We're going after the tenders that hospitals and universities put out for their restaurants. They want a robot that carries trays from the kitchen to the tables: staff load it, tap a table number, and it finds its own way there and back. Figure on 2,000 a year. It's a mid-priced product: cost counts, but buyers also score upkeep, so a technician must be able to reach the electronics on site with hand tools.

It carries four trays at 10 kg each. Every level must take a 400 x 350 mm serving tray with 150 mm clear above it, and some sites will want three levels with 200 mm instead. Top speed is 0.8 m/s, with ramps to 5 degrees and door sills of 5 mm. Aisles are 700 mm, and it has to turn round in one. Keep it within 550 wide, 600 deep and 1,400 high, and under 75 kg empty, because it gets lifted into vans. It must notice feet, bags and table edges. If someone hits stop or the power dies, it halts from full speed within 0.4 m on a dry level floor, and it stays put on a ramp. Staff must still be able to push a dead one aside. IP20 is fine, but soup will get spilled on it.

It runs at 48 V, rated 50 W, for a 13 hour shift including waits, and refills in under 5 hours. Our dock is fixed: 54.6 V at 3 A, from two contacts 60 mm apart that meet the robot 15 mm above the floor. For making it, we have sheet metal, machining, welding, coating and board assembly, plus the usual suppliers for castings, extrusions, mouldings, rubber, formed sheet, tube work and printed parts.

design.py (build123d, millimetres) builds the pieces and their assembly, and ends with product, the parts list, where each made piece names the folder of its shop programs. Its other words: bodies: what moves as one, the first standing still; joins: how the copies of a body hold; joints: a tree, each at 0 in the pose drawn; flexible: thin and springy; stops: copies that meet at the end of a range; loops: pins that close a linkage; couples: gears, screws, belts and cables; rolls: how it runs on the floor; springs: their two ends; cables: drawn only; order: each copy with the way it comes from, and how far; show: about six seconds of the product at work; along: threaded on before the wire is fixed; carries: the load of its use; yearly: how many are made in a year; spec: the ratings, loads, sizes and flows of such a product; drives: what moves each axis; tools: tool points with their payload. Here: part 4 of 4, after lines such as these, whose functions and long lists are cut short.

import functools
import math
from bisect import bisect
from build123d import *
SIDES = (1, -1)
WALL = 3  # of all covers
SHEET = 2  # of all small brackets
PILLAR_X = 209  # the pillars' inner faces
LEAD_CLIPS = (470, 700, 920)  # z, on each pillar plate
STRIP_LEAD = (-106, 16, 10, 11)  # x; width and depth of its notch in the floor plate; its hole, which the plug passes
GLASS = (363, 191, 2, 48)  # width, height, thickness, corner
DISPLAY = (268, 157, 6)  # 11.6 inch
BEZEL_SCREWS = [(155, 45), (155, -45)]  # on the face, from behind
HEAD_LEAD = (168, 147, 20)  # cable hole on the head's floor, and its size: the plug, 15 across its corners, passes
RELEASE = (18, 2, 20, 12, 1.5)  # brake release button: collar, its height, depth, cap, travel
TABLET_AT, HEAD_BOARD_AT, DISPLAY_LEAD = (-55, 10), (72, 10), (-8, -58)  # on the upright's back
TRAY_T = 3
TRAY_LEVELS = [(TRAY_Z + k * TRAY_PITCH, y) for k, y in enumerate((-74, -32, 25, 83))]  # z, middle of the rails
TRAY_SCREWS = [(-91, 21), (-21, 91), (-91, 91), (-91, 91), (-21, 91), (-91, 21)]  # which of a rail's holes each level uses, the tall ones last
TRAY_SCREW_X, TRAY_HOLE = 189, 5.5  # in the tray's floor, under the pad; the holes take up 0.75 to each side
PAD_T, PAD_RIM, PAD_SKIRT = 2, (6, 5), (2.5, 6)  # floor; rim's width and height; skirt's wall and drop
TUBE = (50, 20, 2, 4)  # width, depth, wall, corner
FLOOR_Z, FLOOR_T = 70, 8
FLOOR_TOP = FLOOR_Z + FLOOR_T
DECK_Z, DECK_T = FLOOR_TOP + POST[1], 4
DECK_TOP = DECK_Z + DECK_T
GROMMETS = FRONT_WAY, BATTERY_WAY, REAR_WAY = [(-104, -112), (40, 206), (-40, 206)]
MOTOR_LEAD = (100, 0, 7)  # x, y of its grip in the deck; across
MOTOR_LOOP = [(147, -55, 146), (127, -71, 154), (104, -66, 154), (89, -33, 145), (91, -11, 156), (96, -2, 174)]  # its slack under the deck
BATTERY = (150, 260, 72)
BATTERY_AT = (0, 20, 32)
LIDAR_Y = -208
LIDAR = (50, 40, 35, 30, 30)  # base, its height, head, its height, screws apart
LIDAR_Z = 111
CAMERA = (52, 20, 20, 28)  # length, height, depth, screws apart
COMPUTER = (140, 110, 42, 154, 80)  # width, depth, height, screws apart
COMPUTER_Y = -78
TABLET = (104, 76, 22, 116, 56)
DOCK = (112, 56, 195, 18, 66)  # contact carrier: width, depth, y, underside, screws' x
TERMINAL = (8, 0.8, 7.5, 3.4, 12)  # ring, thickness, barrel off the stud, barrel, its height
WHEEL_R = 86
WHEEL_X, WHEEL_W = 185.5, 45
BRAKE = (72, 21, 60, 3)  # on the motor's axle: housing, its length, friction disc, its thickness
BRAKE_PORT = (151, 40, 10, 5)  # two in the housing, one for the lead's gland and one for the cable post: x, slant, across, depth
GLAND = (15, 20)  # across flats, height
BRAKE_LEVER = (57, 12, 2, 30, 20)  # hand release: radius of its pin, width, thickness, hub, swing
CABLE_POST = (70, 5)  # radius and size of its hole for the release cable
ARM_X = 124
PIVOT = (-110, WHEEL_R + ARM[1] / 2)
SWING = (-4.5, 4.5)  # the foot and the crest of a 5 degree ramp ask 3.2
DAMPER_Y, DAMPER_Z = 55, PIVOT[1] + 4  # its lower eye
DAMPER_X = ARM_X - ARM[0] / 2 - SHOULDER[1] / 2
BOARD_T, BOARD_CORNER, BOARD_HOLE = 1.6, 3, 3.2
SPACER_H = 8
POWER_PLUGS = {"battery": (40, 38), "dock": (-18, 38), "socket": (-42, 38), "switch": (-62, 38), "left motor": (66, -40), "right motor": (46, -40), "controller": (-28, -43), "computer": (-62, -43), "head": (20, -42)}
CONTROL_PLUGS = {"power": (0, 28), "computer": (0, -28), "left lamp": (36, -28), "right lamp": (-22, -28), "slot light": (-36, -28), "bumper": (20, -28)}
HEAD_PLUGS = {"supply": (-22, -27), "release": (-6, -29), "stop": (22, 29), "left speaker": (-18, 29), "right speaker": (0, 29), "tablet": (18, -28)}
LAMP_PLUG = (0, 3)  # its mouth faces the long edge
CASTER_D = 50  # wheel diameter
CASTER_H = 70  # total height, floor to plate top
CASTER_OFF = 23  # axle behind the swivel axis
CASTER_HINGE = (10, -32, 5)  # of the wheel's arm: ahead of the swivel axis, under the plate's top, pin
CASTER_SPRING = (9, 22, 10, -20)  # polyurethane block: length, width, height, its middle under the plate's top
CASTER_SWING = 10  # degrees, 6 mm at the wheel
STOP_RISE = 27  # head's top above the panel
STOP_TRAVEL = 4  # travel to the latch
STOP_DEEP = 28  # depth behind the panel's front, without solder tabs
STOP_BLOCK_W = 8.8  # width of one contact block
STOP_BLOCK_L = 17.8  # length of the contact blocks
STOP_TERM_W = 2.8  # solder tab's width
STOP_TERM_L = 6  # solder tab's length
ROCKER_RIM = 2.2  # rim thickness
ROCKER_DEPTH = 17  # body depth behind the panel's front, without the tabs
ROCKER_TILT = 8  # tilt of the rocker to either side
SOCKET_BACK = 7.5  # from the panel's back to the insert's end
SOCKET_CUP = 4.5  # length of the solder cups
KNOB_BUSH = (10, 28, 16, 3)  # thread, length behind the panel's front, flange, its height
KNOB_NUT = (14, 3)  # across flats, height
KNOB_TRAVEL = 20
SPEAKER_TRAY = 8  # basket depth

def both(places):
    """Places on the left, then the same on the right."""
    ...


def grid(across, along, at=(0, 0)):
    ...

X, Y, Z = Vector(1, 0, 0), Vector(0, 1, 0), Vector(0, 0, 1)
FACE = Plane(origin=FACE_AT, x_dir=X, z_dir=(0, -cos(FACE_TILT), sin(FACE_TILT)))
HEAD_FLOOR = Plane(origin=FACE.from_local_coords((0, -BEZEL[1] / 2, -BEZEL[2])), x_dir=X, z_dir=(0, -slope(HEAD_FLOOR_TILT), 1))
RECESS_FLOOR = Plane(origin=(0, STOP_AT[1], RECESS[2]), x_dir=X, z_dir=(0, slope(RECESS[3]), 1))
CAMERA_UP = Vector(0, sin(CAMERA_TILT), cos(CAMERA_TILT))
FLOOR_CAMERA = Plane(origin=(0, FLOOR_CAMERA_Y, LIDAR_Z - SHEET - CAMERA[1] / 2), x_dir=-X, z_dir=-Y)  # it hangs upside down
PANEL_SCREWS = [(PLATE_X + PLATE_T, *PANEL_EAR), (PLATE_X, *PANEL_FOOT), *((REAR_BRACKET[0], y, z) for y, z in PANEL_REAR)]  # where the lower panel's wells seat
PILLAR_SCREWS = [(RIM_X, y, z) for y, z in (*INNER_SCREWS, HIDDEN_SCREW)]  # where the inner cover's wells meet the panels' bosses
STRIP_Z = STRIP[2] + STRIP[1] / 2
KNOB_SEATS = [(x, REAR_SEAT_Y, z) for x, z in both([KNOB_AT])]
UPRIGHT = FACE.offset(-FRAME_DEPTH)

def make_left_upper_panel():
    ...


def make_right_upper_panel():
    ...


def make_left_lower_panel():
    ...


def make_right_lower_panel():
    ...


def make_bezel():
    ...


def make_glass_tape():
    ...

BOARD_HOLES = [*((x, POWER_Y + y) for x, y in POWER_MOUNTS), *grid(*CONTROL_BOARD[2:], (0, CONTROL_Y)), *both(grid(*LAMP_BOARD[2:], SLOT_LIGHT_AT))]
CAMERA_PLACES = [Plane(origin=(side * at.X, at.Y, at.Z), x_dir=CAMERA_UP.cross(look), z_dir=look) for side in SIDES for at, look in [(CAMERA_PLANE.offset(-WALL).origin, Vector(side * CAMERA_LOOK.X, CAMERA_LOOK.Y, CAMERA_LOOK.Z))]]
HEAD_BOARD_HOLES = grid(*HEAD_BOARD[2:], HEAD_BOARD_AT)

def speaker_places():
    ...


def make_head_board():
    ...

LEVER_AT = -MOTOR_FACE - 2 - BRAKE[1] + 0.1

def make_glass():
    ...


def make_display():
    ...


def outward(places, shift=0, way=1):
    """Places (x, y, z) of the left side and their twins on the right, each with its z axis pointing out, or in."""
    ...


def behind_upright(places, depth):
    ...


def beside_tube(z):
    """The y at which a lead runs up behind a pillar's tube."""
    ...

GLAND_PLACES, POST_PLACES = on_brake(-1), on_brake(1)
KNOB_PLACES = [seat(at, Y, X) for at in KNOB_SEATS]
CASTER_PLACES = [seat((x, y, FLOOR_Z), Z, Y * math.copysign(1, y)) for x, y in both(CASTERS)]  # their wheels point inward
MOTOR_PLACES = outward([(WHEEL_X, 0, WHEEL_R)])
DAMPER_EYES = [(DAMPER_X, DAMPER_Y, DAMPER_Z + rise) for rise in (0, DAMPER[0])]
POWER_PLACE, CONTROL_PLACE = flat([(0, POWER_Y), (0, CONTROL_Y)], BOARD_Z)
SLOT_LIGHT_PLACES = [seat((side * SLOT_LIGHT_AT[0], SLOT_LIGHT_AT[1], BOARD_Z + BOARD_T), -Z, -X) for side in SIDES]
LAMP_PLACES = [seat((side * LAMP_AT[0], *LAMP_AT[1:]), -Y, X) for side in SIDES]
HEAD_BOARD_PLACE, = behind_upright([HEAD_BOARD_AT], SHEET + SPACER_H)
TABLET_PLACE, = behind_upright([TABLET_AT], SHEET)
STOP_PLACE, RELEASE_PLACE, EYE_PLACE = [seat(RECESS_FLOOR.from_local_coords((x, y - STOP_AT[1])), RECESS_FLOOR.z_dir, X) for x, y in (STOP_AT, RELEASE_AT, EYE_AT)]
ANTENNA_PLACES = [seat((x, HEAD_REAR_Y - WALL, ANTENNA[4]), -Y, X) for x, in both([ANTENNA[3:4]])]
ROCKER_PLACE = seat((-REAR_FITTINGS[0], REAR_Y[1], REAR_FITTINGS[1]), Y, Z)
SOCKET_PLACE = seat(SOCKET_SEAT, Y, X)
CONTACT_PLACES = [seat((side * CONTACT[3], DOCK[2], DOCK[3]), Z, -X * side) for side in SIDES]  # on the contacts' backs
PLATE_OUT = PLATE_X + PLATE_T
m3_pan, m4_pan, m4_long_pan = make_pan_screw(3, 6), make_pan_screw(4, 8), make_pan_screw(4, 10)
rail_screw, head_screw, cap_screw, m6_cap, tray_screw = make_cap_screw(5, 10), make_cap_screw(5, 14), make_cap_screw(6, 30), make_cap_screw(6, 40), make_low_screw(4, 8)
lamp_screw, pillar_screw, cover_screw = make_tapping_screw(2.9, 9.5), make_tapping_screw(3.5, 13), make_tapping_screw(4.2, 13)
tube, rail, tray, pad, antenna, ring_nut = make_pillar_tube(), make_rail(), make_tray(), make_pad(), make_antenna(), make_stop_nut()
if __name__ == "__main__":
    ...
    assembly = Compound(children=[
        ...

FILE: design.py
        HEAD_BOARD_PLACE * make_head_board(),  # Head board-1
        *[place * m3_pan for place in behind_upright(HEAD_BOARD_HOLES, SHEET + SPACER_H + BOARD_T)],  # Head board screw
        make_bezel(),  # Bezel-1
        *[place * cover_screw for place in behind_upright(both(BEZEL_SCREWS), SHEET)],  # Bezel screw
        Location(FACE.offset(-GLASS[2])) * make_glass_tape(),  # Glass tape-1
        Location(FACE) * make_glass(),  # Touch glass-1
        Location(FACE.offset(-GLASS[2])) * make_display(),  # Display-1
        make_left_upper_panel(),  # Left upper panel-1
        make_right_upper_panel(),  # Right upper panel-1
        *[place * pillar_screw for place in outward(PILLAR_SCREWS, -WALL, -1)],  # Inner cover screw
        make_left_lower_panel(),  # Left lower panel-1
        make_right_lower_panel(),  # Right lower panel-1
        *[place * m4_long_pan for place in outward(PANEL_SCREWS, WALL)],  # Panel screw
        *[Pos(0, 0, z) * tray for z, _ in TRAY_LEVELS],  # Tray
        *[Pos(side * TRAY_SCREW_X, y + tap, z + TRAY_T) * tray_screw for (z, y), taps in zip(TRAY_LEVELS, TRAY_SCREWS) for side in SIDES for tap in taps],  # Tray screw
        *[Pos(0, 0, z + TRAY_T) * pad for z, _ in TRAY_LEVELS],  # Tray pad
    ])


HANDS = ("left", "right")
WHITE, DARK, BLACK = "white plastic", "#38383a plastic", "#2c2c2e paint"
STEEL, COVER = "mild steel S235", "PC-ABS V0"


def made(name, material, finish):
    return {name: {"folder": name.lower().replace(" ", "_"), "material": material, "finish": finish}}


def handed(name, material, finish):
    return made(f"Left {name}", material, finish) | made(f"Right {name}", material, finish)

def standard(code, *names, finish=None):
    return {name: {"bought": code} | ({"finish": finish} if finish else {}) for name in names}


def unit(sold_as, *parts):
    """A bought unit and its parts: name, material, finish, grams, and what else is to be said."""
    return {name: {"bought": sold_as, "material": material, "finish": finish, "grams": grams, **dict(*more)} for name, material, finish, grams, *more in parts}


def thread(male, d, pitch, start, end):
    return {"male": male, "d": d, "pitch": pitch, "from": list(start), "to": list(end)}


def along_z(*threads):
    return {"threads": [thread(male, d, pitch, (0, 0, start), (0, 0, end)) for male, d, pitch, start, end in threads]}


def copies(name, last, first=1):
    return [f"{name}-{k}" for k in range(first, last + 1)]


def side_of(name, k, count=1):
    """The copies of the left side (k = 0) or the right."""
    return copies(name, (k + 1) * count, k * count + 1)


def put(names, way=None, travel=40):
    step = {"put": [names] if isinstance(names, str) else names}
    return step | ({"from": list(Vector(way)), "travel": travel} if way else {})


def group(name, way, travel, *steps):
    """Pieces that are built aside, and then put in as one."""
    return [{"group": name, "steps": list(steps)}, put("@" + name, way, travel)]


def point(place, x, y, z=0):
    return (place * Pos(x, y, z)).position


def plug(place, at, rise=18):
    """The two points by which a cable leaves a plug on a board."""
    return [point(place, *at, BOARD_T + height) for height in (2, rise)]


def lamp_plug(place):
    """The two points by which a cable enters the flat plug on a light board's back."""
    return [point(place, LAMP_PLUG[0], LAMP_PLUG[1] + out, -3) for out in (11, 3)]


def cable(d, *points, finish="black rubber", on=()):
    """on: the bodies that carry its first points; the frame carries the rest."""
    points = [Vector(at) for at in points]
    ways = [((points[min(k + 1, len(points) - 1)] - at).normalized() if k + 1 < len(points) else Vector()) + ((at - points[k - 1]).normalized() if k else Vector()) for k, at in enumerate(points)]
    return {"d": d, "finish": finish, "through": [[on[k] if k < len(on) else "frame", [round(v, 2) for v in at], [round(v, 3) for v in way.normalized()]] for k, (at, way) in enumerate(zip(points, ways))]}


def through_deck(at, dx=0, dy=0):
    """Up through a grommet."""
    return [(at[0] + dx, at[1] + dy, z) for z in (DECK_Z - 12, DECK_TOP + 12)]


def up_pillar(side):
    """From the deck through the clips behind a pillar's tube, through its neck and into the head."""
    x = PLATE_OUT + TUBE[1] / 2
    clipped = [(x, beside_tube(z), z) for z in (420, *LEAD_CLIPS, 1000)]
    way = [(150, 14, 252), (200, 14, 254), (x, 14, 285), *clipped, (x, 167, 1055), (PILLAR_X, 169, 1078), (188, 170, 1084), *(HEAD_FLOOR.from_local_coords((*HEAD_LEAD[:2], rise)) for rise in (5, 24))]
    return [Vector(side * u, v, w) for u, v, w in map(tuple, way)]


def power(name, rise=18):
    return plug(POWER_PLACE, POWER_PLUGS[name], rise)


def control(name, rise=16):
    return plug(CONTROL_PLACE, CONTROL_PLUGS[name], rise)


def head(name):
    return plug(HEAD_BOARD_PLACE, HEAD_PLUGS[name], 16)


def port(x, end):
    """A socket in the navigation computer's front (-1) or rear."""
    return [(x, COMPUTER_Y + end * (COMPUTER[1] / 2 + out), DECK_TOP + 22) for out in (0, 9)]


def tablet(x, end):
    """A socket in the interface computer's lower (-1) or upper edge."""
    return [point(TABLET_PLACE, x, end * (TABLET[1] / 2 + out), 9) for out in (0, 10)]


def suspension(k):
    hand, side = HANDS[k], SIDES[k]
    lower, upper = ([side * x, y, z] for x, y, z in DAMPER_EYES)
    return [
        {"name": f"{hand} suspension", "type": "hinge", "on": "frame", "moves": f"{hand} arm", "at": [side * ARM_X, *PIVOT], "axis": [1, 0, 0], "range": list(SWING)},
        {"name": f"{hand} wheel", "type": "hinge", "on": f"{hand} arm", "moves": f"{hand} wheel", "at": [side * WHEEL_X, 0, WHEEL_R], "axis": [1, 0, 0]},
        {"name": f"{hand} damper eye", "type": "hinge", "on": "frame", "moves": f"{hand} damper", "at": upper, "axis": [1, 0, 0], "range": [-2, 2]},
        {"name": f"{hand} damper stroke", "type": "slide", "on": f"{hand} damper", "moves": f"{hand} damper rod", "at": lower, "axis": [0, 0, 1], "range": [-14, 14]},
    ]


def hand_release(k):
    """Pulled out and twisted, a knob stays; only its pull is listed"""
    hand = HANDS[k]
    return [
        {"name": f"{hand} release knob", "type": "slide", "on": "frame", "moves": f"{hand} release knob", "at": list(KNOB_SEATS[k]), "axis": [0, 1, 0], "range": [0, KNOB_TRAVEL], "holds_by": [f"Release knob-{k + 1}", f"Release knob bush-{k + 1}"]},
        {"name": f"{hand} brake lever", "type": "hinge", "on": f"{hand} arm", "moves": f"{hand} brake lever", "at": list(point(MOTOR_PLACES[k], 0, 0, LEVER_AT)), "axis": [-1, 0, 0], "range": [0, BRAKE_LEVER[4]]},
    ]


def release_cable(k):
    """The wire from a brake's lever to its knob, and the sheath round it."""
    hand, side = HANDS[k], SIDES[k]
    pin, post = (side * BRAKE_PORT[0], 3, WHEEL_R + BRAKE_LEVER[0]), point(POST_PLACES[k], 0, 0, CABLE_POST[0] - BRAKE[0] / 2)
    way = [post, post + Y * 14, (side * 146, 100, 152), (side * 124, 150, 154), *(point(KNOB_PLACES[k], 0, 0, -KNOB_BUSH[1] - out) for out in (14, 0))]
    wire = cable(1.5, pin, *way, point(KNOB_PLACES[k], 0, 0, 3 - KNOB_BUSH[1]), finish="steel", on=[f"{hand} brake lever", *[f"{hand} arm"] * 2, *["frame"] * 4, f"{hand} release knob"])
    return [wire, cable(CABLE_POST[1], *way, on=[f"{hand} arm"] * 2)]


def caster_joints(name, place, on):
    across = list(Plane(place).y_dir)
    return [
        {"name": f"{name} swivel", "type": "hinge", "on": on, "moves": name, "at": list(place.position), "axis": [0, 0, 1]},
        {"name": f"{name} spring", "type": "hinge", "on": name, "moves": f"{name} arm", "at": list(point(place, CASTER_HINGE[0], 0, CASTER_HINGE[1])), "axis": across, "range": [0, CASTER_SWING]},
        {"name": f"{name} wheel", "type": "hinge", "on": f"{name} arm", "moves": f"{name} wheel", "at": list(point(place, -CASTER_OFF, 0, CASTER_D / 2 - CASTER_H)), "axis": [1, 0, 0]},
    ]


def caster(k):
    return put([f"Caster {part}-{k}" for part in ("plate", "fork", "arm", "spring", "wheel")], -Z)


def dock_contact(k):
    return group(f"{HANDS[k]} contact", -Z, 40, put(side_of("Dock contact", k)), put(side_of("Contact stud", k), -Z, 15))


def drive_unit(k):
    """A swing arm with its motor, pivot, damper and caster block."""
    out = X * SIDES[k]
    motor = [name for part, count in (("Motor stator", 1), ("Motor drive", 1), ("Motor brake", 1), ("Brake disc", 1), ("Brake lever", 1), ("Brake cable post", 1), ("Motor gland", 1), ("Motor bearing", 2), ("Motor hub", 1), ("Motor magnets", 1), ("Tyre", 1)) for name in side_of(part, k, count)]
    return group(
        f"{HANDS[k]} drive", Z, 130,
        put(side_of("Swing arm", k)), put(f"Pivot bush-{2 * k + 1}", X), put(f"Pivot bush-{2 * k + 2}", -X),
        put(side_of("Clevis", k), -Z), put(side_of("Pivot pin", k), -out, 70), put(side_of("Pivot clip", k), Z), put(side_of("Caster block", k), -Z), put(side_of("Block screw", k, 2), Z, 50),
        put(motor, -Z, 120), put(side_of("Axle cap", k), -Z), put(side_of("Axle cap screw", k, 2), -Z),
        put(side_of("Damper rod", k) + side_of("Damper barrel", k) + side_of("Buffer", k), -out), put(f"Damper screw-{2 * k + 1}", -out))


def pillar(k):
    out, plate = X * SIDES[k], f"{HANDS[k].title()} pillar plate-1"
    frame = group(f"{HANDS[k]} pillar", out, 200, put(plate), put(side_of("Pillar tube", k), out), put(side_of("Rail standoff", k, 12), out), put(side_of("Head nut", k, 2), -HEAD_FLOOR.z_dir, 15),
                  put(side_of("Panel nut", k), -out), put(side_of("Lead clip", k, len(LEAD_CLIPS)), out))
    return [*frame, put(side_of("Pillar bolt", k, 4), out), put(side_of("Pillar nut", k, 4), -out, 15)]


def each_side(*steps):
    """Steps for the left side and the right: name, count, from outside (1) or inside (-1), travel."""
    return [put(side_of(name, k, count) if count else f"{HANDS[k].title()} {name}-1", X * SIDES[k] * way, travel) for k in (0, 1) for name, count, way, travel in steps]


def front_bracket(k):
    """One of the lower cover's angles, with its nuts."""
    return group(f"{HANDS[k]} angle", Y, 30, put(side_of("Cover bracket", k)), put(side_of("Cover bracket nut", k, 2), Z))


def inner_cover(k):
    out = X * SIDES[k]
    return group(f"{HANDS[k]} inner cover", -out, 110, put(f"{HANDS[k].title()} inner cover-1"), put(side_of("Hole cap", k, 4), -out, 10))


def tray_on_rails(k):
    """A tray is laid on its rails' ledges and screwed down; its pad hides the screws."""
    return [{"put": [f"Tray-{k + 1}"], "path": [[0, 0, 5], [0, -480, 0]]}, put(side_of("Tray screw", k, 4), Z, 20), {"put": [f"Tray pad-{k + 1}"], "path": [[0, 0, 30], [0, -480, 0]]}]


def speaker(k):
    return put([f"Speaker {part}-{k + 1}" for part in ("frame", "magnet", "cone", "tags")], X * SIDES[k])


CASTER_NAMES = [f"{hand} {end} caster" for hand in HANDS for end in ("front", "rear")]
MOTOR = "hub servo motor 6.75 inch with built-in CAN drive, magnetic encoder and spring-applied brake (6 N m, 4 W) with hand release and its switch, 48 V 200 W, 7 N m, IP65"
CASTER = "shock-absorbing swivel castor, top plate 60 x 60, 50 x 20 rubber, polyurethane spring 60 N/mm preloaded to 120 N, 6 mm travel, 50 kg"
product = {
    "name": "Restaurant tray delivery robot",
    "yearly": 2000,
    "pieces": {
        **handed("upper panel", COVER, WHITE), **handed("lower panel", COVER, WHITE), **made("Rear cover", COVER, WHITE),
        **handed("inner cover", COVER, DARK), **handed("neck fairing", COVER, DARK), **made("Head shell", COVER, DARK), **made("Bezel", COVER, DARK),
        **made("Upper front cover", COVER, DARK), **made("Lower front cover", COVER, DARK), **made("Top cover", COVER, DARK), **made("Contact carrier", COVER, DARK),
        **handed("lens", "PC", "#d23a28 plastic"), **made("Bumper", "rubber EPDM", "#3c3c3e rubber"), **made("Tray pad", "silicone", "#3c3c3e rubber"), **made("Glass tape", "foam", "black foam"),
        **made("Tray", "aluminium 5052-H32", BLACK), **made("Tray rail", STEEL, BLACK),
        **made("Floor plate", STEEL, BLACK), **made("Deck", STEEL, BLACK), **made("Gusset", STEEL, BLACK), **made("Post", STEEL, "blackened steel"), **handed("pillar plate", STEEL, BLACK), **made("Pillar tube", STEEL, BLACK),
        **made("Head bridge", STEEL, "zinc steel"), **made("Head frame", STEEL, "zinc steel"), **made("Rear bracket", STEEL, "zinc steel"), **made("Cover bracket", STEEL, "zinc steel"), **made("Camera bracket", STEEL, "zinc steel"),
        **made("Lidar bracket", STEEL, "zinc steel"), **made("Battery cradle", STEEL, "zinc steel"), **made("Battery strap", STEEL, "zinc steel"), **made("Damper bracket", STEEL, "zinc steel"), **made("Cover arm", STEEL, "zinc steel"), **made("Bumper beam", STEEL, "zinc steel"),
        **made("Swing arm", STEEL, "zinc steel"), **made("Axle cap", STEEL, "zinc steel"), **made("Clevis", "aluminium 6061-T6", "aluminium"), **made("Pivot pin", "stainless steel 303", "stainless steel"),
        **made("Caster block", "aluminium 6061-T6", "aluminium"), **made("Dock contact", "brass C260", "nickel"),
        **made("Power board", "FR4", "green"), **made("Control board", "FR4", "green"), **made("Head board", "FR4", "green"), **made("Lamp board", "FR4", "white"), **made("Slot light board", "FR4", "black"),
        # Machine screws without a lock nut are bought with a locking patch, which their codes can't say
        **standard("ISO7045 M3x6", "Contact screw", "Lidar screw", "Board screw", "Camera screw", "Speaker screw", "Head board screw"),
        **standard("ISO7045 M4x8", "Top cover screw", "Rear cover screw"), **standard("ISO7045 M4x8", "Face screw", finish="blackened steel"), **standard("ISO7045 M4x10", "Panel screw"),
        **standard("ISO7380 M4x6", "Computer screw", "Camera bracket screw"), **standard("ISO7380 M4x8", "Lidar bracket screw", "Damper bracket screw", "Interface screw", "Head frame screw", finish="blackened steel"),
        **standard("ISO7380 M4x10", "Carrier screw", "Rear bracket screw"), **standard("ISO7380 M5x8", "Strap screw", "Upper bracket screw"), **standard("ISO7380 M5x10", "Cradle screw", finish="blackened steel"), **standard("ISO7380 M5x16", "Lower bracket screw"),
        **standard("ISO7380 M6x8", "Caster screw"), **standard("ISO7380 M6x12", "Beam screw"), **standard("ISO7380 M6x16", "Front caster screw"), **standard("ISO4762 M5x10", "Rail screw", finish="blackened steel"), **standard("ISO4762 M5x14", "Head screw", finish="blackened steel"),
        **standard("ISO4762 M6x40", "Clevis screw", "Block screw"), **standard("ISO4762 M6x30", "Axle cap screw"), **standard("ISO4762 M8x16", "Deck screw"), **standard("ISO4762 M8x20", "Post screw", "Pillar bolt"),
        **standard("ISO7040 M8", "Pillar nut"), **standard("ISO7040 M6", "Damper nut"), **standard("STANDOFF M3x10", "Head board standoff"), **standard("DIN6799 10", "Pivot clip"), **standard("FOOT 10x3", "Droop pad"), **standard("ISO2338 6x12", "Pillar dowel"),
        **standard("CLINCH M3", "Speaker nut"), **standard("CLINCH M4", "Panel nut", "Head frame nut", "Face nut", "Interface nut"), **standard("CLINCH M5", "Head nut", "Cover bracket nut"), **standard("STANDOFF M5x6", "Rail standoff"),
        **standard("STUD M4x12", "Contact stud"), **standard("DIN137 M4", "Contact washer"), **standard("ISO10511 M4", "Contact nut"), **unit("crimp ring terminal M4, angled 90 degrees, 0.5-1.5 mm2", ("Contact terminal", "copper, tinned", "tin", 1.1)),
        **standard("TAPPING 2.9x9.5", "Lamp screw"), **standard("TAPPING 3.5x13", "Inner cover screw", finish="blackened steel"), **standard("TAPPING 4.2x13", "Lower cover screw", "Upper cover screw", "Bezel screw"),
        **unit("male-female hexagon standoff M3 x 8 + 6, 5.5 across flats, brass", ("Board spacer", "brass", "brass", 1.78, along_z((True, 3, 0.5, -0.75, -6), (False, 3, 0.5, 8, 2)))),
        **unit("male-female hexagon standoff M4 x 40 + 8, 7 across flats, brass", ("Cover spacer", "brass", "brass", 14.43, along_z((True, 4, 0.7, -1.05, -8), (False, 4, 0.7, 40, 32)))),
        **unit("shoulder screw 8 x 12, M6, ISO 7379, 12.9", ("Damper screw", "alloy steel 12.9", "blackened steel", 11.9, along_z((True, 6, 1, -2.6, -11)))),
        **unit("flanged plain bush 12 x 14 x 12, flange 20, plastic", ("Pivot bush", "filled pa6 with solid lubricant", "dark grey plastic", 0.94)),
        **unit("nylon snap bushing for a 20 mm hole, 4 mm panel", ("Grommet", "pa66", "black plastic", 1)),
        **unit("nylon snap bushing for a 20 mm hole, 8 mm panel", ("Floor grommet", "pa66", "black plastic", 1.4)),
        **unit("nylon snap bushing for a 20 mm hole, 2 mm panel", ("Head grommet", "pa66", "black plastic", 0.9)),
        **unit("split strain relief bushing for a 20 mm hole, 4 mm panel, 7 mm cable", ("Lead grip", "pa66", "black plastic", 1.7)),
        **unit("self-adhesive nylon cable clip for 5 to 6 mm", ("Lead clip", "pa66", "white plastic", 0.9)),
        **unit("ultra-low head screw M4 x 8, head 8 x 0.9, with locking patch", ("Tray screw", "steel 10.9", "blackened steel", 1, along_z((True, 4, 0.7, 0, -8)))),
        **unit("self-adhesive screw cover cap 18 x 0.4", ("Hole cap", "PVC", DARK, 0.14)), **unit("steel spacer 10 x 5.3 x 6", ("Head sleeve", "steel", "blackened steel", 2.7)),
        **unit("rubber buffer 16 x 16 with M4 x 8 stud", ("Cover rest stud", "zinc steel", "zinc steel", 3.9, along_z((True, 4, 0.7, 0, -8))), ("Cover rest", "rubber", "black rubber", 3.2)),
        **unit("self-adhesive closed-cell EPDM foam tape 10 x 2", ("Lap seal", "foam", "black foam", 1.2)),
        **unit("self-adhesive foam pad 120 x 36 x 6", ("Foam pad", "foam", "black foam", 3)),
        **unit(CASTER, ("Caster plate", "zinc steel", "zinc steel", 86), ("Caster fork", "zinc steel", "zinc steel", 68), ("Caster arm", "zinc steel", "zinc steel", 48), ("Caster spring", "TPU", "yellow rubber", 2.3), ("Caster wheel", "rubber", "dark grey rubber", 33)),
        **unit(MOTOR, ("Motor stator", "steel", "steel", 1550), ("Motor drive", "FR4", "green", 60), ("Motor brake", "steel", "blackened steel", 420), ("Brake disc", "steel", "steel", 45), ("Brake lever", "steel", "zinc steel", 25), ("Brake cable post", "steel", "zinc steel", 28), ("Motor gland", "pa66", "black plastic", 4), ("Motor bearing", "steel", "steel", 18), ("Motor hub", "aluminium", "dark grey paint", 620), ("Motor magnets", "steel", "nickel", 280), ("Tyre", "rubber", "dark grey rubber", 420)),
        **unit("Bowden pull cable 5 x 200, stroke 20, twist-lock knob, M10 x 1 panel bush", ("Release knob bush", "zinc steel", "zinc steel", 15, along_z((True, 10, 1, -14, -0.5))), ("Release knob", "pa6 on a steel stem", "black plastic", 9), ("Release knob nut", "zinc steel", "zinc steel", 2.1, along_z((False, 10, 1, 0, KNOB_NUT[1])))),
        **unit("hydraulic damper with bump stop, 130 eye to eye, stroke 36, eyes 8, 300 N s/m", ("Damper barrel", "steel", "black paint", 85), ("Damper rod", "steel", "chrome", 31), ("Buffer", "TPU", "yellow rubber", 1.2)),
        **unit("lithium-ion battery pack 48 V 12 Ah, 13 cells in series, with protection board (BMS) and thermistor", ("Battery", "ABS", "blue plastic", 4000)),
        **unit("2D lidar scanner, 20 m, 12 V 2 W", ("Lidar", "aluminium", "black plastic", 150, {"threads": [thread(False, 3, 0.5, (x, y, 0), (x, y, 6)) for x, y in grid(LIDAR[4], LIDAR[4])]})),
        **unit("stereo depth camera, 87 x 58 degrees, USB 5 V 1.5 W", ("Depth camera", "aluminium", "black glass", 45, {"threads": [thread(False, 3, 0.5, (x, -CAMERA[1] / 2, -CAMERA[2] / 2), (x, 6 - CAMERA[1] / 2, -CAMERA[2] / 2)) for x, _ in grid(CAMERA[3], 0)]})),
        **unit("cover glass 50 x 19 x 1, toughened, passes infrared, anti-reflective, with a waterproof adhesive rim", ("Camera glass", "glass", "black glass", 2.2)),
        **unit("infrared camera, 120 degrees, M16 barrel, USB 5 V 1 W", ("Ceiling camera", "aluminium", "black glass", 18, along_z((True, 16, 1, -20, -0.5))), ("Camera nut", "pa6", "grey plastic", 1.5, along_z((False, 16, 1, -5.9, -2)))),
        **unit("fanless embedded computer, 12 V 10 W", ("Navigation computer", "aluminium", "black paint", 750)),
        **unit("fanless Android computer with Wi-Fi, 12 V 5 W", ("Interface computer", "aluminium", "aluminium", 220)),
        **unit("11.6 inch 1080p touch display, bonded to its cover glass, 4 W", ("Touch glass", "glass", "#0c0c0e paint", 336), ("Display", "glass", "steel", 290)),
        **unit("self-adhesive Wi-Fi antenna 2.4 GHz", ("Antenna", "FR4", "black plastic", 2)),
        **unit("self-adhesive ribbon safety switch 14 x 4 x 480, closes at 0.5 mm, 8k2 end resistor", ("Sensing strip", "rubber", "black rubber", 34)),
        **unit("full-range loudspeaker 40 x 40 x 18, 8 ohm, 3 W", ("Speaker frame", "zinc steel", "zinc steel", 27), ("Speaker magnet", "hard ferrite", "black ferrite", 16), ("Speaker cone", "paper", "black paper", 0.8, {"flexible": True}), ("Speaker tags", "tinned brass on fibre board", "tin", 0.38)),
        **unit("emergency stop button 16 mm, 30 mm head, twist release, 2 NC", ("Stop button", "pa6", "black plastic", 5, along_z((True, 16, 1, -9.5, -0.5))), ("Stop button head", "pa6", "red plastic", 6), ("Stop button nut", "pa6", "grey plastic", 1.5, along_z((False, 16, 1, -5.9, -2))), ("Stop button contacts", "pa6", "grey plastic", 5)),
        **unit("push button 16 mm, flat cap, momentary, 1 NO, 60 V 0.5 A DC", ("Release button", "pa6", "black plastic", 5, along_z((True, 16, 1, -12, -0.5))), ("Release button cap", "pa6", "black plastic", 0.8), ("Release button nut", "pa6", "grey plastic", 1.5, along_z((False, 16, 1, -5.9, -2)))),
        **unit("rectangular rocker switch 31 x 25, cut-out 28.5 x 22, 2-pole, 16 A", ("Power switch", "pa66", "black plastic", 10.9), ("Power switch rocker", "pa66", "black plastic", 3.6)),
        **unit("GX aviation connector, 16 mm panel socket, 2 pins, 125 V, 7 A", ("Charging socket", "zinc alloy, nickel plated", "nickel", 9.6, along_z((True, 16, 1, 0, 11.5))), ("Socket insert", "phenolic", "black plastic", 1.2), ("Socket pins", "brass, silver plated", "brass", 0.91), ("Socket nut", "brass, nickel plated", "nickel", 1.4, along_z((False, 16, 1, 2, 4)))),
    },
    "bodies": {
        "frame": ["Floor plate-1"],
        **{f"{hand} arm": [*side_of("Swing arm", k), *side_of("Pivot bush", k, 2), *side_of("Motor stator", k), *side_of("Motor drive", k), *side_of("Motor brake", k), *side_of("Brake cable post", k), *side_of("Motor gland", k), *side_of("Axle cap", k), *side_of("Axle cap screw", k, 2), f"Damper screw-{2 * k + 1}",
                           *side_of("Caster block", k), *side_of("Block screw", k, 2), f"Caster plate-{2 * k + 1}", *side_of("Front caster screw", k, 4)] for k, hand in enumerate(HANDS)},
        **{f"{hand} wheel": [*side_of("Motor hub", k), *side_of("Motor magnets", k), *side_of("Brake disc", k), *side_of("Motor bearing", k, 2), *side_of("Tyre", k)] for k, hand in enumerate(HANDS)},
        **{f"{hand} damper": side_of("Damper barrel", k) + side_of("Buffer", k) for k, hand in enumerate(HANDS)},
        **{f"{hand} damper rod": side_of("Damper rod", k) for k, hand in enumerate(HANDS)},
        **{f"{hand} brake lever": side_of("Brake lever", k) for k, hand in enumerate(HANDS)},
        **{f"{hand} release knob": side_of("Release knob", k) for k, hand in enumerate(HANDS)},
        **{name: side_of("Caster fork", k) + side_of("Caster spring", k) for k, name in enumerate(CASTER_NAMES)},
        **{f"{name} arm": side_of("Caster arm", k) for k, name in enumerate(CASTER_NAMES)},
        **{f"{name} wheel": side_of("Caster wheel", k) for k, name in enumerate(CASTER_NAMES)},
        "stop button": ["Stop button head-1"],
        "brake release": ["Release button cap-1"],
        "power switch": ["Power switch rocker-1"],
    },
    "joins": [
        *[[f"Pillar tube-{k + 1}", f"{hand.title()} pillar plate-1", "weld"] for k, hand in enumerate(HANDS)],  # MIG, stitched along both edges
        *[[name, "Deck-1", "weld"] for name in copies("Gusset", 2)],  # MIG, fillets on both faces
        *[[nut, f"{hand.title()} pillar plate-1", "press"] for k, hand in enumerate(HANDS) for nut in side_of("Rail standoff", k, 12) + side_of("Head nut", k, 2) + side_of("Panel nut", k)],
        *[[name, "Head frame-1", "press"] for name in copies("Head board standoff", 4) + copies("Head frame nut", 4) + copies("Face nut", 2) + copies("Interface nut", 4) + copies("Speaker nut", 8)],
        *[[nut, f"Cover bracket-{k + 1}", "press"] for k in (0, 1) for nut in side_of("Cover bracket nut", k, 2)],
        *[[name, "Deck-1", "press"] for name in copies("Pillar dowel", 4)],
        *[[f"Contact stud-{k}", f"Dock contact-{k}", "press"] for k in (1, 2)],
        *[[cap, f"{hand.title()} inner cover-1", "glue"] for k, hand in enumerate(HANDS) for cap in side_of("Hole cap", k, 4)],
        *[[bush, f"Swing arm-{k + 1}", "press"] for k in (0, 1) for bush in side_of("Pivot bush", k, 2)],  # sold 0.1 over their bore, and drawn as fitted
        *[[f"Motor stator-{k}", f"Axle cap-{k}", "clamp"] for k in (1, 2)],
        *[[f"Pivot clip-{k}", f"Pivot pin-{k}", "snap"] for k in (1, 2)],
        *[[name, "Deck-1", "snap"] for name in copies("Grommet", len(GROMMETS)) + copies("Lead grip", 2)],
        ["Floor grommet-1", "Floor plate-1", "snap"], ["Head grommet-1", "Head frame-1", "snap"],
        ["Power switch-1", "Rear cover-1", "snap"], ["Socket insert-1", "Charging socket-1", "crimp"],
        *[[clip, f"{hand.title()} pillar plate-1", "glue"] for k, hand in enumerate(HANDS) for clip in side_of("Lead clip", k, len(LEAD_CLIPS))],
        *[[name, "Floor plate-1", "glue"] for name in copies("Droop pad", 2)],
        *[[f"Antenna-{k}", "Head shell-1", "glue"] for k in (1, 2)],
        *[[f"{hand.title()} lens-1", "Upper front cover-1", "glue"] for hand in HANDS],
        *[[name, "Upper front cover-1", "glue"] for name in copies("Camera glass", 2)], ["Camera glass-3", "Lower front cover-1", "glue"],
        ["Foam pad-1", "Battery strap-1", "glue"], ["Lap seal-1", "Upper front cover-1", "glue"], ["Sensing strip-1", "Lower front cover-1", "glue"], ["Bumper-1", "Lower front cover-1", "glue"], ["Glass tape-1", "Bezel-1", "glue"], ["Touch glass-1", "Glass tape-1", "glue"],
        *[[f"Tray pad-{k}", f"Tray-{k}", "rests"] for k in range(1, 5)],
    ],
    "joints": [
        *suspension(0), *suspension(1), *hand_release(0), *hand_release(1),
        *[joint for name, place, on in zip(CASTER_NAMES, CASTER_PLACES, ("left arm", "frame", "right arm", "frame")) for joint in caster_joints(name, place, on)],
        {"name": "stop button", "type": "slide", "on": "frame", "moves": "stop button", "at": list(point(STOP_PLACE, 0, 0, STOP_RISE)), "axis": list(-RECESS_FLOOR.z_dir), "range": [0, STOP_TRAVEL]},
        {"name": "brake release", "type": "slide", "on": "frame", "moves": "brake release", "at": list(point(RELEASE_PLACE, 0, 0, RELEASE[1])), "axis": list(-RECESS_FLOOR.z_dir), "range": [0, RELEASE[4]]},
        {"name": "power switch", "type": "hinge", "on": "frame", "moves": "power switch", "at": list(point(ROCKER_PLACE, 0, 0, ROCKER_RIM / 2)), "axis": [1, 0, 0], "range": [0, 2 * ROCKER_TILT]},
    ],
    "stops": [{"joint": f"{hand} suspension", "at": at, "between": [f"{name}-{k + 1}" for name in pair]} for k, hand in enumerate(HANDS) for at, pair in zip(SWING, (("Swing arm", "Droop pad"), ("Damper rod", "Buffer")))],
    "loops": [{"between": [f"{hand} damper rod", f"{hand} arm"], "at": [side * DAMPER_X, DAMPER_Y, DAMPER_Z], "axis": [1, 0, 0]} for hand, side in zip(HANDS, SIDES)],
    "couples": [{"follows": f"{hand} brake lever", "drive": f"{hand} release knob", "ratio": BRAKE_LEVER[4] / KNOB_TRAVEL, "cable": True} for hand in HANDS],
    "springs": [{"copy": f"Caster spring-{k + 1}", **{end: [body, list(point(place, CASTER_HINGE[0] + x, 0, CASTER_SPRING[3]))] for end, body, x in (("from", f"{name} arm", 0), ("to", name, CASTER_SPRING[0]))}} for k, (name, place) in enumerate(zip(CASTER_NAMES, CASTER_PLACES))],
    # Direct drive, at 0.8 m/s. In service the motors brake by current. Whenever it is cut, the spring brakes hold with 140 N: laden, the robot
    # stops within 0.3 m on a dry floor and stands on a 5 degree ramp (88 N). While the release button beside the stop button is held, it can be pushed.
    # Without power, the two knobs in the rear cover lift the brakes by their cables. Each motor's switch reports a lifted lever over CAN, and the robot then won't start.
    "drives": [{"joint": f"{hand} wheel", "by": [f"Motor stator-{k + 1}", f"Motor hub-{k + 1}"], "rated": 7, "peak": 18, "speed": 533, "brake": True} for k, hand in enumerate(HANDS)],
    # It steers and turns on the spot by the difference of its wheels' speeds; only straight travel is listed
    "rolls": {"along": [0, -1, 0], "wheels": [*([f"{hand} wheel", f"Tyre-{k + 1}"] for k, hand in enumerate(HANDS)), *([f"{name} wheel", f"Caster wheel-{k + 1}"] for k, name in enumerate(CASTER_NAMES))]},
    # The rails are screwed on for four trays, or for three, and stand fixed in use.
    "tools": [{"on": f"Tray-{k + 1}", "at": [0, 0, z + TRAY_T + PAD_T], "payload_kg": 10} for k, (z, _) in enumerate(TRAY_LEVELS)],
    "carries": [{"on": [name], "newtons": 98} for name in copies("Tray", 4)],
    # 48 V, 20 A: battery (54.6 V when full), through the main fuse on the power board. The rocker switch closes the feed to converters, relay coils and logic;
    # a transistor behind it raises that feed in about 10 ms, so that their capacitors draw 1.2 A.
    # 48 V, 2 x 7.5 A: drives, behind the DC relays K1 and K2 in series and a 10 A fuse each. A resistor across K2 charges them first, and their rail is measured, so a welded contact is found.
    # Each motor has its driver and encoder inside, and one lead with power, CAN and its brake's two cores.
    # 48 V, 2 x 0.08 A: brakes, on a fuse of their own. A transistor on the power board, or the release button in the head, lifts them.
    # 12 V, 2 A: converter on the power board; navigation computer (with lidar and depth cameras on its ports), control board, lamps, relay coils.
    # 12 V, 2 A: converter on the head board, fed with 48 V up the left pillar; interface computer (with display and ceiling camera), amplifier, speakers.
    # 3.3 V, 0.1 A: regulator on the control board; microcontroller, inertial unit, CAN transceiver, watchdog, stop latch.
    # Stop: two channels run up the left pillar. One contact of the button feeds K1's coil; the other returns K2's coil and the brakes. The control board reads both.
    # Its latch drops relays and brakes when the button, the sensing strip, the charging lead or the watchdog says so, and stays off until it is reset from the screen.
    # A reset of the microcontroller clears it at once, and a hang within 50 ms; the brakes lift only while the microcontroller drives them to.
    # Lidar and cameras stop the robot short of what they see; the bumper is for what they miss. If the strip stays pressed, a timer mutes it for 5 s, in which the robot backs off at 0.1 m/s.
    # Charging: 54.6 V, 3 A from the dock contacts or the socket, each behind a diode, so that neither is live, and each sensed ahead of it. Data runs up the right pillar.
    # No two circuits on a board share a type of plug.
    # Leads have plugs, ties, and spare length at the head and the covers; these are left out
    "cables": [
        *[cable(3.5, *[(BATTERY_WAY[0] + dx, BATTERY_AT[1] + BATTERY[1] / 2 - 16, BATTERY_AT[2] + BATTERY[2] + rise) for rise in (8, 20)], (BATTERY_WAY[0] + dx, 172, 148), *through_deck(BATTERY_WAY, dx), (BATTERY_WAY[0] + dx, 194, 233), *[at + X * dx for at in power("battery")[::-1]], finish=finish) for dx, finish in ((-3.6, "black rubber"), (3.6, "red rubber"))],
        *[cable(MOTOR_LEAD[2], *[point(place, 0, 0, z) for z in (1, GLAND[1] + 2)], *[(side * x, y, z) for x, y, z in MOTOR_LOOP], *[(side * MOTOR_LEAD[0], MOTOR_LEAD[1], z) for z in (DECK_Z - 4, DECK_TOP + 9, 214)], (side * 94, 24, 242), *way, *power(f"{hand} motor", 24)[::-1], on=[f"{hand} arm"] * 2)
          for hand, side, place, way in zip(HANDS, SIDES, GLAND_PLACES, ([(74, 72, 246)], [(-70, 58, 254), (18, 78, 254)]))],
        *release_cable(0), *release_cable(1),
        *[cable(2.5, *[point(place, TERMINAL[2], 0, TERMINAL[4] + out) for out in (-5, 4)], *[(side * 3, DOCK[2], z) for z in (FLOOR_Z - 10, FLOOR_TOP + 12)], (side * 3 - 22, 204, 140), *through_deck(REAR_WAY, 4, side * 2), (-28, 194 + side * 2, 228), *[at + X * side * 2 for at in power("dock")[::-1]], finish=finish) for side, place, finish in zip(SIDES, CONTACT_PLACES, ("red rubber", "black rubber"))],
        cable(4, *[point(SOCKET_PLACE, 0, 0, -SOCKET_BACK - SOCKET_CUP - out) for out in (0, 10)], (30, 204, 150), (-20, 208, 154), *through_deck(REAR_WAY, -1, 4), (-40, 194, 234), *power("socket")[::-1]),
        cable(4, *[point(ROCKER_PLACE, 5, 0, -ROCKER_DEPTH - out) for out in (6, 14)], (-47, 207, 170), *through_deck(REAR_WAY, -3, -2), (-53, 192, 233), *power("switch")[::-1]),
        cable(5, *power("controller"), (-14, 81, 236), *control("power")[::-1]),
        cable(4, *power("computer"), (-40, 70, 240), (-48, 10, 234), *port(-50, 1)[::-1]),
        cable(3, *control("computer", 10), *port(0, 1)[::-1]),
        cable(3.5, *[(0, LIDAR_Y + LIDAR[0] / 2 + out, LIDAR_Z + 14) for out in (0, 12)], (-40, -140, 128), (-90, -116, 145), *through_deck(FRONT_WAY, 3, -3), (-92, -135, 228), (-70, -152, 220), *port(-52, -1)[::-1]),
        *[cable(3, *[on.from_local_coords((-side * 16 + side * 32, 0, -CAMERA[2] - out)) for out in (0, 10)], (side * 30, -175, 228), *port(side * 24, -1)[::-1]) for on, side in zip(CAMERA_PLACES, SIDES)],
        cable(3, *[FLOOR_CAMERA.from_local_coords((16, 0, -CAMERA[2] - out)) for out in (0, 10)], (-16, -180, 97), (-50, -132, 108), (-90, -104, 142), *through_deck(FRONT_WAY, 2, 3), (-88, -122, 226), (-68, -147, 231), (-30, -156, 230), (-6, -153, 220), *port(0, -1)[::-1]),
        *[cable(3, *control(f"{hand} lamp"), (side * 60, -6, 246), (side * 92, -80, 250), (side * 78, -190, 232), (side * 75, -214, 217), (side * 86, -229, 214), (side * 108, -233, 220), (side * 122, -233, 224), *lamp_plug(place)) for hand, side, place in zip(HANDS, SIDES, LAMP_PLACES)],
        *[cable(2.5, *control("slot light"), (side * 24 - 38, -8, 230), (side * 80, -24, 222), (side * 86, -70, 208), (side * 88, -132, 208), (side * 112, -152, 207), *lamp_plug(place)) for side, place in zip(SIDES, SLOT_LIGHT_PLACES)],
        cable(3, *[(STRIP_LEAD[0], y, STRIP_Z) for y in (-243, -236)], *[(STRIP_LEAD[0], -231, z) for z in (FLOOR_Z - 16, FLOOR_TOP + 10)], (-107, -226, 126), (-104, -190, 138), (-106, -130, 144), *through_deck(FRONT_WAY, -3), (-104, -80, 240), (-60, -16, 250), (5, 2, 242), *control("bumper")[::-1]),
        cable(6, *power("head", 22), (34, 70, 240), (72, 50, 258), (110, 24, 256), *up_pillar(1), (140, 160, 1142), *head("supply")[::-1]),
        cable(5, *port(50, 1), (46, 0, 240), (10, 12, 260), (-90, 14, 256), *up_pillar(-1), (-140, 140, 1126), (-98, 84, 1102), *tablet(30, -1)[::-1]),
        *[cable(3, *[at + X * side * 2 for at in head("stop")], (44 + side * 3, 150, 1176), *[point(STOP_PLACE, side * STOP_BLOCK_W / 2, 0.8 * STOP_TERM_W - STOP_BLOCK_L / 2, -STOP_DEEP - out) for out in (16, STOP_TERM_L)]) for side in SIDES],
        cable(2.5, *head("release"), (64, 128, 1140), (16, 170, 1176), *[point(RELEASE_PLACE, 0, 0, -RELEASE[2] - out) for out in (12, 0)]),
        cable(3.5, *head("tablet"), (30, 108, 1112), (-10, 76, 1106), *tablet(-30, -1)[::-1]),

        *[cable(3, *head(f"{hand} speaker"), (side * 110, 150, 1178), point(place, 0, -20, -24), point(place, 0, -17, -SPEAKER_TRAY - 1.5)) for hand, side, place in zip(HANDS, SIDES, speaker_places())],
        cable(2, *tablet(-42, -1), *[UPRIGHT.from_local_coords((*DISPLAY_LEAD, height)) for height in (-5, 7)], FACE.from_local_coords((*DISPLAY_LEAD, -GLASS[2] - DISPLAY[2]))),
        cable(3, *[point(EYE_PLACE, 0, 0, -out) for out in (26, 36)], (-44, 160, 1196), point(TABLET_PLACE, -12, 58, 24), *tablet(-12, 1)[::-1]),
        *[cable(1.5, point(place, 0, 0, 1), point(place, 0, 0, 10), (side * 70 - 10, 160, 1182), point(TABLET_PLACE, 4 - side * 30, 54, 26), *tablet(4 - side * 30, 1)[::-1]) for side, place in zip(SIDES, ANTENNA_PLACES)],
    ],
    "order": [
        put("Floor plate-1"), put("Floor grommet-1", Z),
        caster(2), caster(4), put(copies("Caster screw", 8), -Z, 15), put("Bumper beam-1", -Z), put(copies("Beam screw", 2), -Z, 15),
        *group("dock contacts", -Z, 30, put("Contact carrier-1"), *dock_contact(0), *dock_contact(1), put(copies("Contact screw", 4), Z, 60),
               *[put(copies(f"Contact {part}", 2), Z, 60) for part in ("terminal", "washer", "nut")]), put(copies("Carrier screw", 2), -Z, 15),
        put(copies("Droop pad", 2), Z), *drive_unit(0), *drive_unit(1), put(copies("Clevis screw", 8), Z, 50), caster(1), caster(3), put(copies("Front caster screw", 8), -Z, 20),
        *group("strap", Z, 60, put("Battery strap-1"), put("Foam pad-1", -Z)), put(copies("Strap screw", 2), Z),
        *group("battery", -Z, 90, put("Battery cradle-1"), put("Battery-1", Z, 60)), put(copies("Cradle screw", 4), -Z, 15),
        *group("lidar", Z, 40, put("Lidar bracket-1"), put("Depth camera-3", -Z), put(copies("Camera screw", 6, 5), Z, 15), put("Lidar-1", Z), put(copies("Lidar screw", 4), -Z)), put(copies("Lidar bracket screw", 4), Z),
        put(copies("Post", 4), Z), put(copies("Post screw", 4), -Z, 30),
        *group("deck", Z, 140, put("Deck-1"), put(copies("Gusset", 2), Z, 90), put(copies("Grommet", len(GROMMETS)) + copies("Lead grip", 2), Z), *each_side(("Pillar dowel", 2, 1, 15))),
        put(copies("Deck screw", 4), Z), put(copies("Damper bracket", 2), Z, 60), put(copies("Damper bracket screw", 4), Z), put("Damper screw-2", -X), put("Damper screw-4", X), put("Damper nut-1", X, 15), put("Damper nut-2", -X, 15),
        *group("lower front", -Y, 180, put("Lower front cover-1"), put("Camera glass-3", -Y), put("Sensing strip-1", -Y, 90), put("Bumper-1", -Y, 140), *front_bracket(0), *front_bracket(1), put(copies("Lower cover screw", 4), Y, 20)),
        put(copies("Lower bracket screw", 4), -Z, 20),
        # The chassis now stands on its wheels; nothing more goes in from below.
        *pillar(0), *pillar(1),
        put(copies("Board spacer", len(BOARD_HOLES)), Z), put(["Power board-1", "Control board-1", *copies("Slot light board", 2)], Z), put(copies("Board screw", len(BOARD_HOLES)), Z), put("Navigation computer-1", Z), put(copies("Computer screw", 4), Z),
        *group("cameras", Z, 40, put("Camera bracket-1"), put(copies("Depth camera", 2), CAMERA_UP), put(copies("Camera screw", 4), -CAMERA_UP, 15)), put(copies("Camera bracket screw", 2), Z),
        *group("rear bracket", Y, 50, put("Rear bracket-1"), *[put([f"Release knob bush-{k}", f"Release knob-{k}"], Y) for k in (1, 2)], put(copies("Release knob nut", 2), -Y, 30)),
        put(copies("Rear bracket screw", 4), Y), put(copies("Cover spacer", 6), Z), put(copies("Cover spacer", 10, 7), Z), *[put([f"Cover rest stud-{k}", f"Cover rest-{k}"], Z) for k in (1, 2)],
        *inner_cover(0), *inner_cover(1), *each_side(("Tray rail", 4, -1, 30), ("Rail screw", 8, -1, 30), ("neck fairing", 0, -1, 95)),
        *group("head shell", HEAD_FLOOR.z_dir, 80, put("Head shell-1"), put(["Stop button-1", "Stop button head-1"], RECESS_FLOOR.z_dir), put(["Release button-1", "Release button cap-1"], RECESS_FLOOR.z_dir), put("Ceiling camera-1", RECESS_FLOOR.z_dir),
               put(["Stop button nut-1", "Release button nut-1", "Camera nut-1"], -RECESS_FLOOR.z_dir, 30), put("Stop button contacts-1", -RECESS_FLOOR.z_dir, 20), put(copies("Antenna", 2), -Y, 30)),
        put(copies("Head sleeve", 4), HEAD_FLOOR.z_dir, 15), put("Head bridge-1", -HEAD_FLOOR.y_dir, 150), put(copies("Head screw", 4), HEAD_FLOOR.z_dir, 30),
        *group("upper front", -Y, 340, put("Upper front cover-1"), put("Lap seal-1", Z), put(["Left lens-1", "Right lens-1"], -Y), put(copies("Lamp board", 2), Y, 20), put(copies("Lamp screw", 4), Y, 20),
               *[put(f"Camera glass-{k + 1}", on.z_dir) for k, on in enumerate(CAMERA_PLACES)], put(copies("Cover arm", 2), Y, 30), put(copies("Upper cover screw", 4), Y, 20)),
        *each_side(("Upper bracket screw", 2, 1, 15), ("lower panel", 0, 1, 90), ("Panel screw", 4, 1, 60), ("upper panel", 0, 1, 50), ("Inner cover screw", len(PILLAR_SCREWS), -1, 40)),
        {"put": ["Top cover-1"], "path": [[0, 0, 14], [0, 220, 0]]}, put(copies("Top cover screw", 4), Z),
        *group("rear", Y, 50, put("Rear cover-1"), put(["Power switch-1", "Power switch rocker-1"], Y), put(["Charging socket-1", "Socket insert-1", "Socket pins-1"], -Y), put("Socket nut-1", Y)), put(copies("Rear cover screw", 4), Y),
        *group("face", -HEAD_FLOOR.y_dir, 220, put("Head frame-1"), put(copies("Head frame nut", 4), HEAD_FLOOR.z_dir, 10), put(copies("Face nut", 2), -Y, 10), put(copies("Interface nut", 4), FACE.z_dir, 10), put(copies("Head board standoff", 4), FACE.z_dir, 12),
               *each_side(("Speaker nut", 4, -1, 10)), put("Head grommet-1", -FACE.z_dir, 12), speaker(0), speaker(1), *each_side(("Speaker screw", 4, 1, 15)),
               put("Interface computer-1", -FACE.z_dir, 10), put(copies("Interface screw", 4), -FACE.z_dir, 12), put("Head board-1", -FACE.z_dir, 10), put(copies("Head board screw", 4), -FACE.z_dir, 12),
               put("Bezel-1", FACE.z_dir), put(copies("Bezel screw", 4), -FACE.z_dir, 16), put("Glass tape-1", FACE.z_dir), put(["Touch glass-1", "Display-1"], FACE.z_dir)),
        put(copies("Face screw", 2), Y, 60), put(copies("Head frame screw", 4), -HEAD_FLOOR.z_dir, 20),
        *[step for k in range(len(TRAY_LEVELS)) for step in tray_on_rails(k)],
    ],
    "show": [
        {"light": True, "seconds": 0.5},
        {"move": {f"{hand} rear caster swivel": 180 for hand in HANDS}, "seconds": 0.4},
        {"move": {"roll": 900}, "seconds": 2},
        *[{"move": {f"{hand} {joint}": angle * share for hand in HANDS for joint, angle in (("suspension", 3), ("front caster spring", 8))}, "seconds": 0.4} for share in (1, 0)],
        {"move": {f"{hand} {end} caster swivel": angle for hand in HANDS for end, angle in (("front", 180), ("rear", 0))}, "seconds": 0.6},
        {"move": {"roll": 0}, "seconds": 2},
    ],
    "spec": {"size": [527, 500, 1266], "grams": 63000, "volts": 48, "watts": 50, "run_hours": 13, "ip": 20},
}
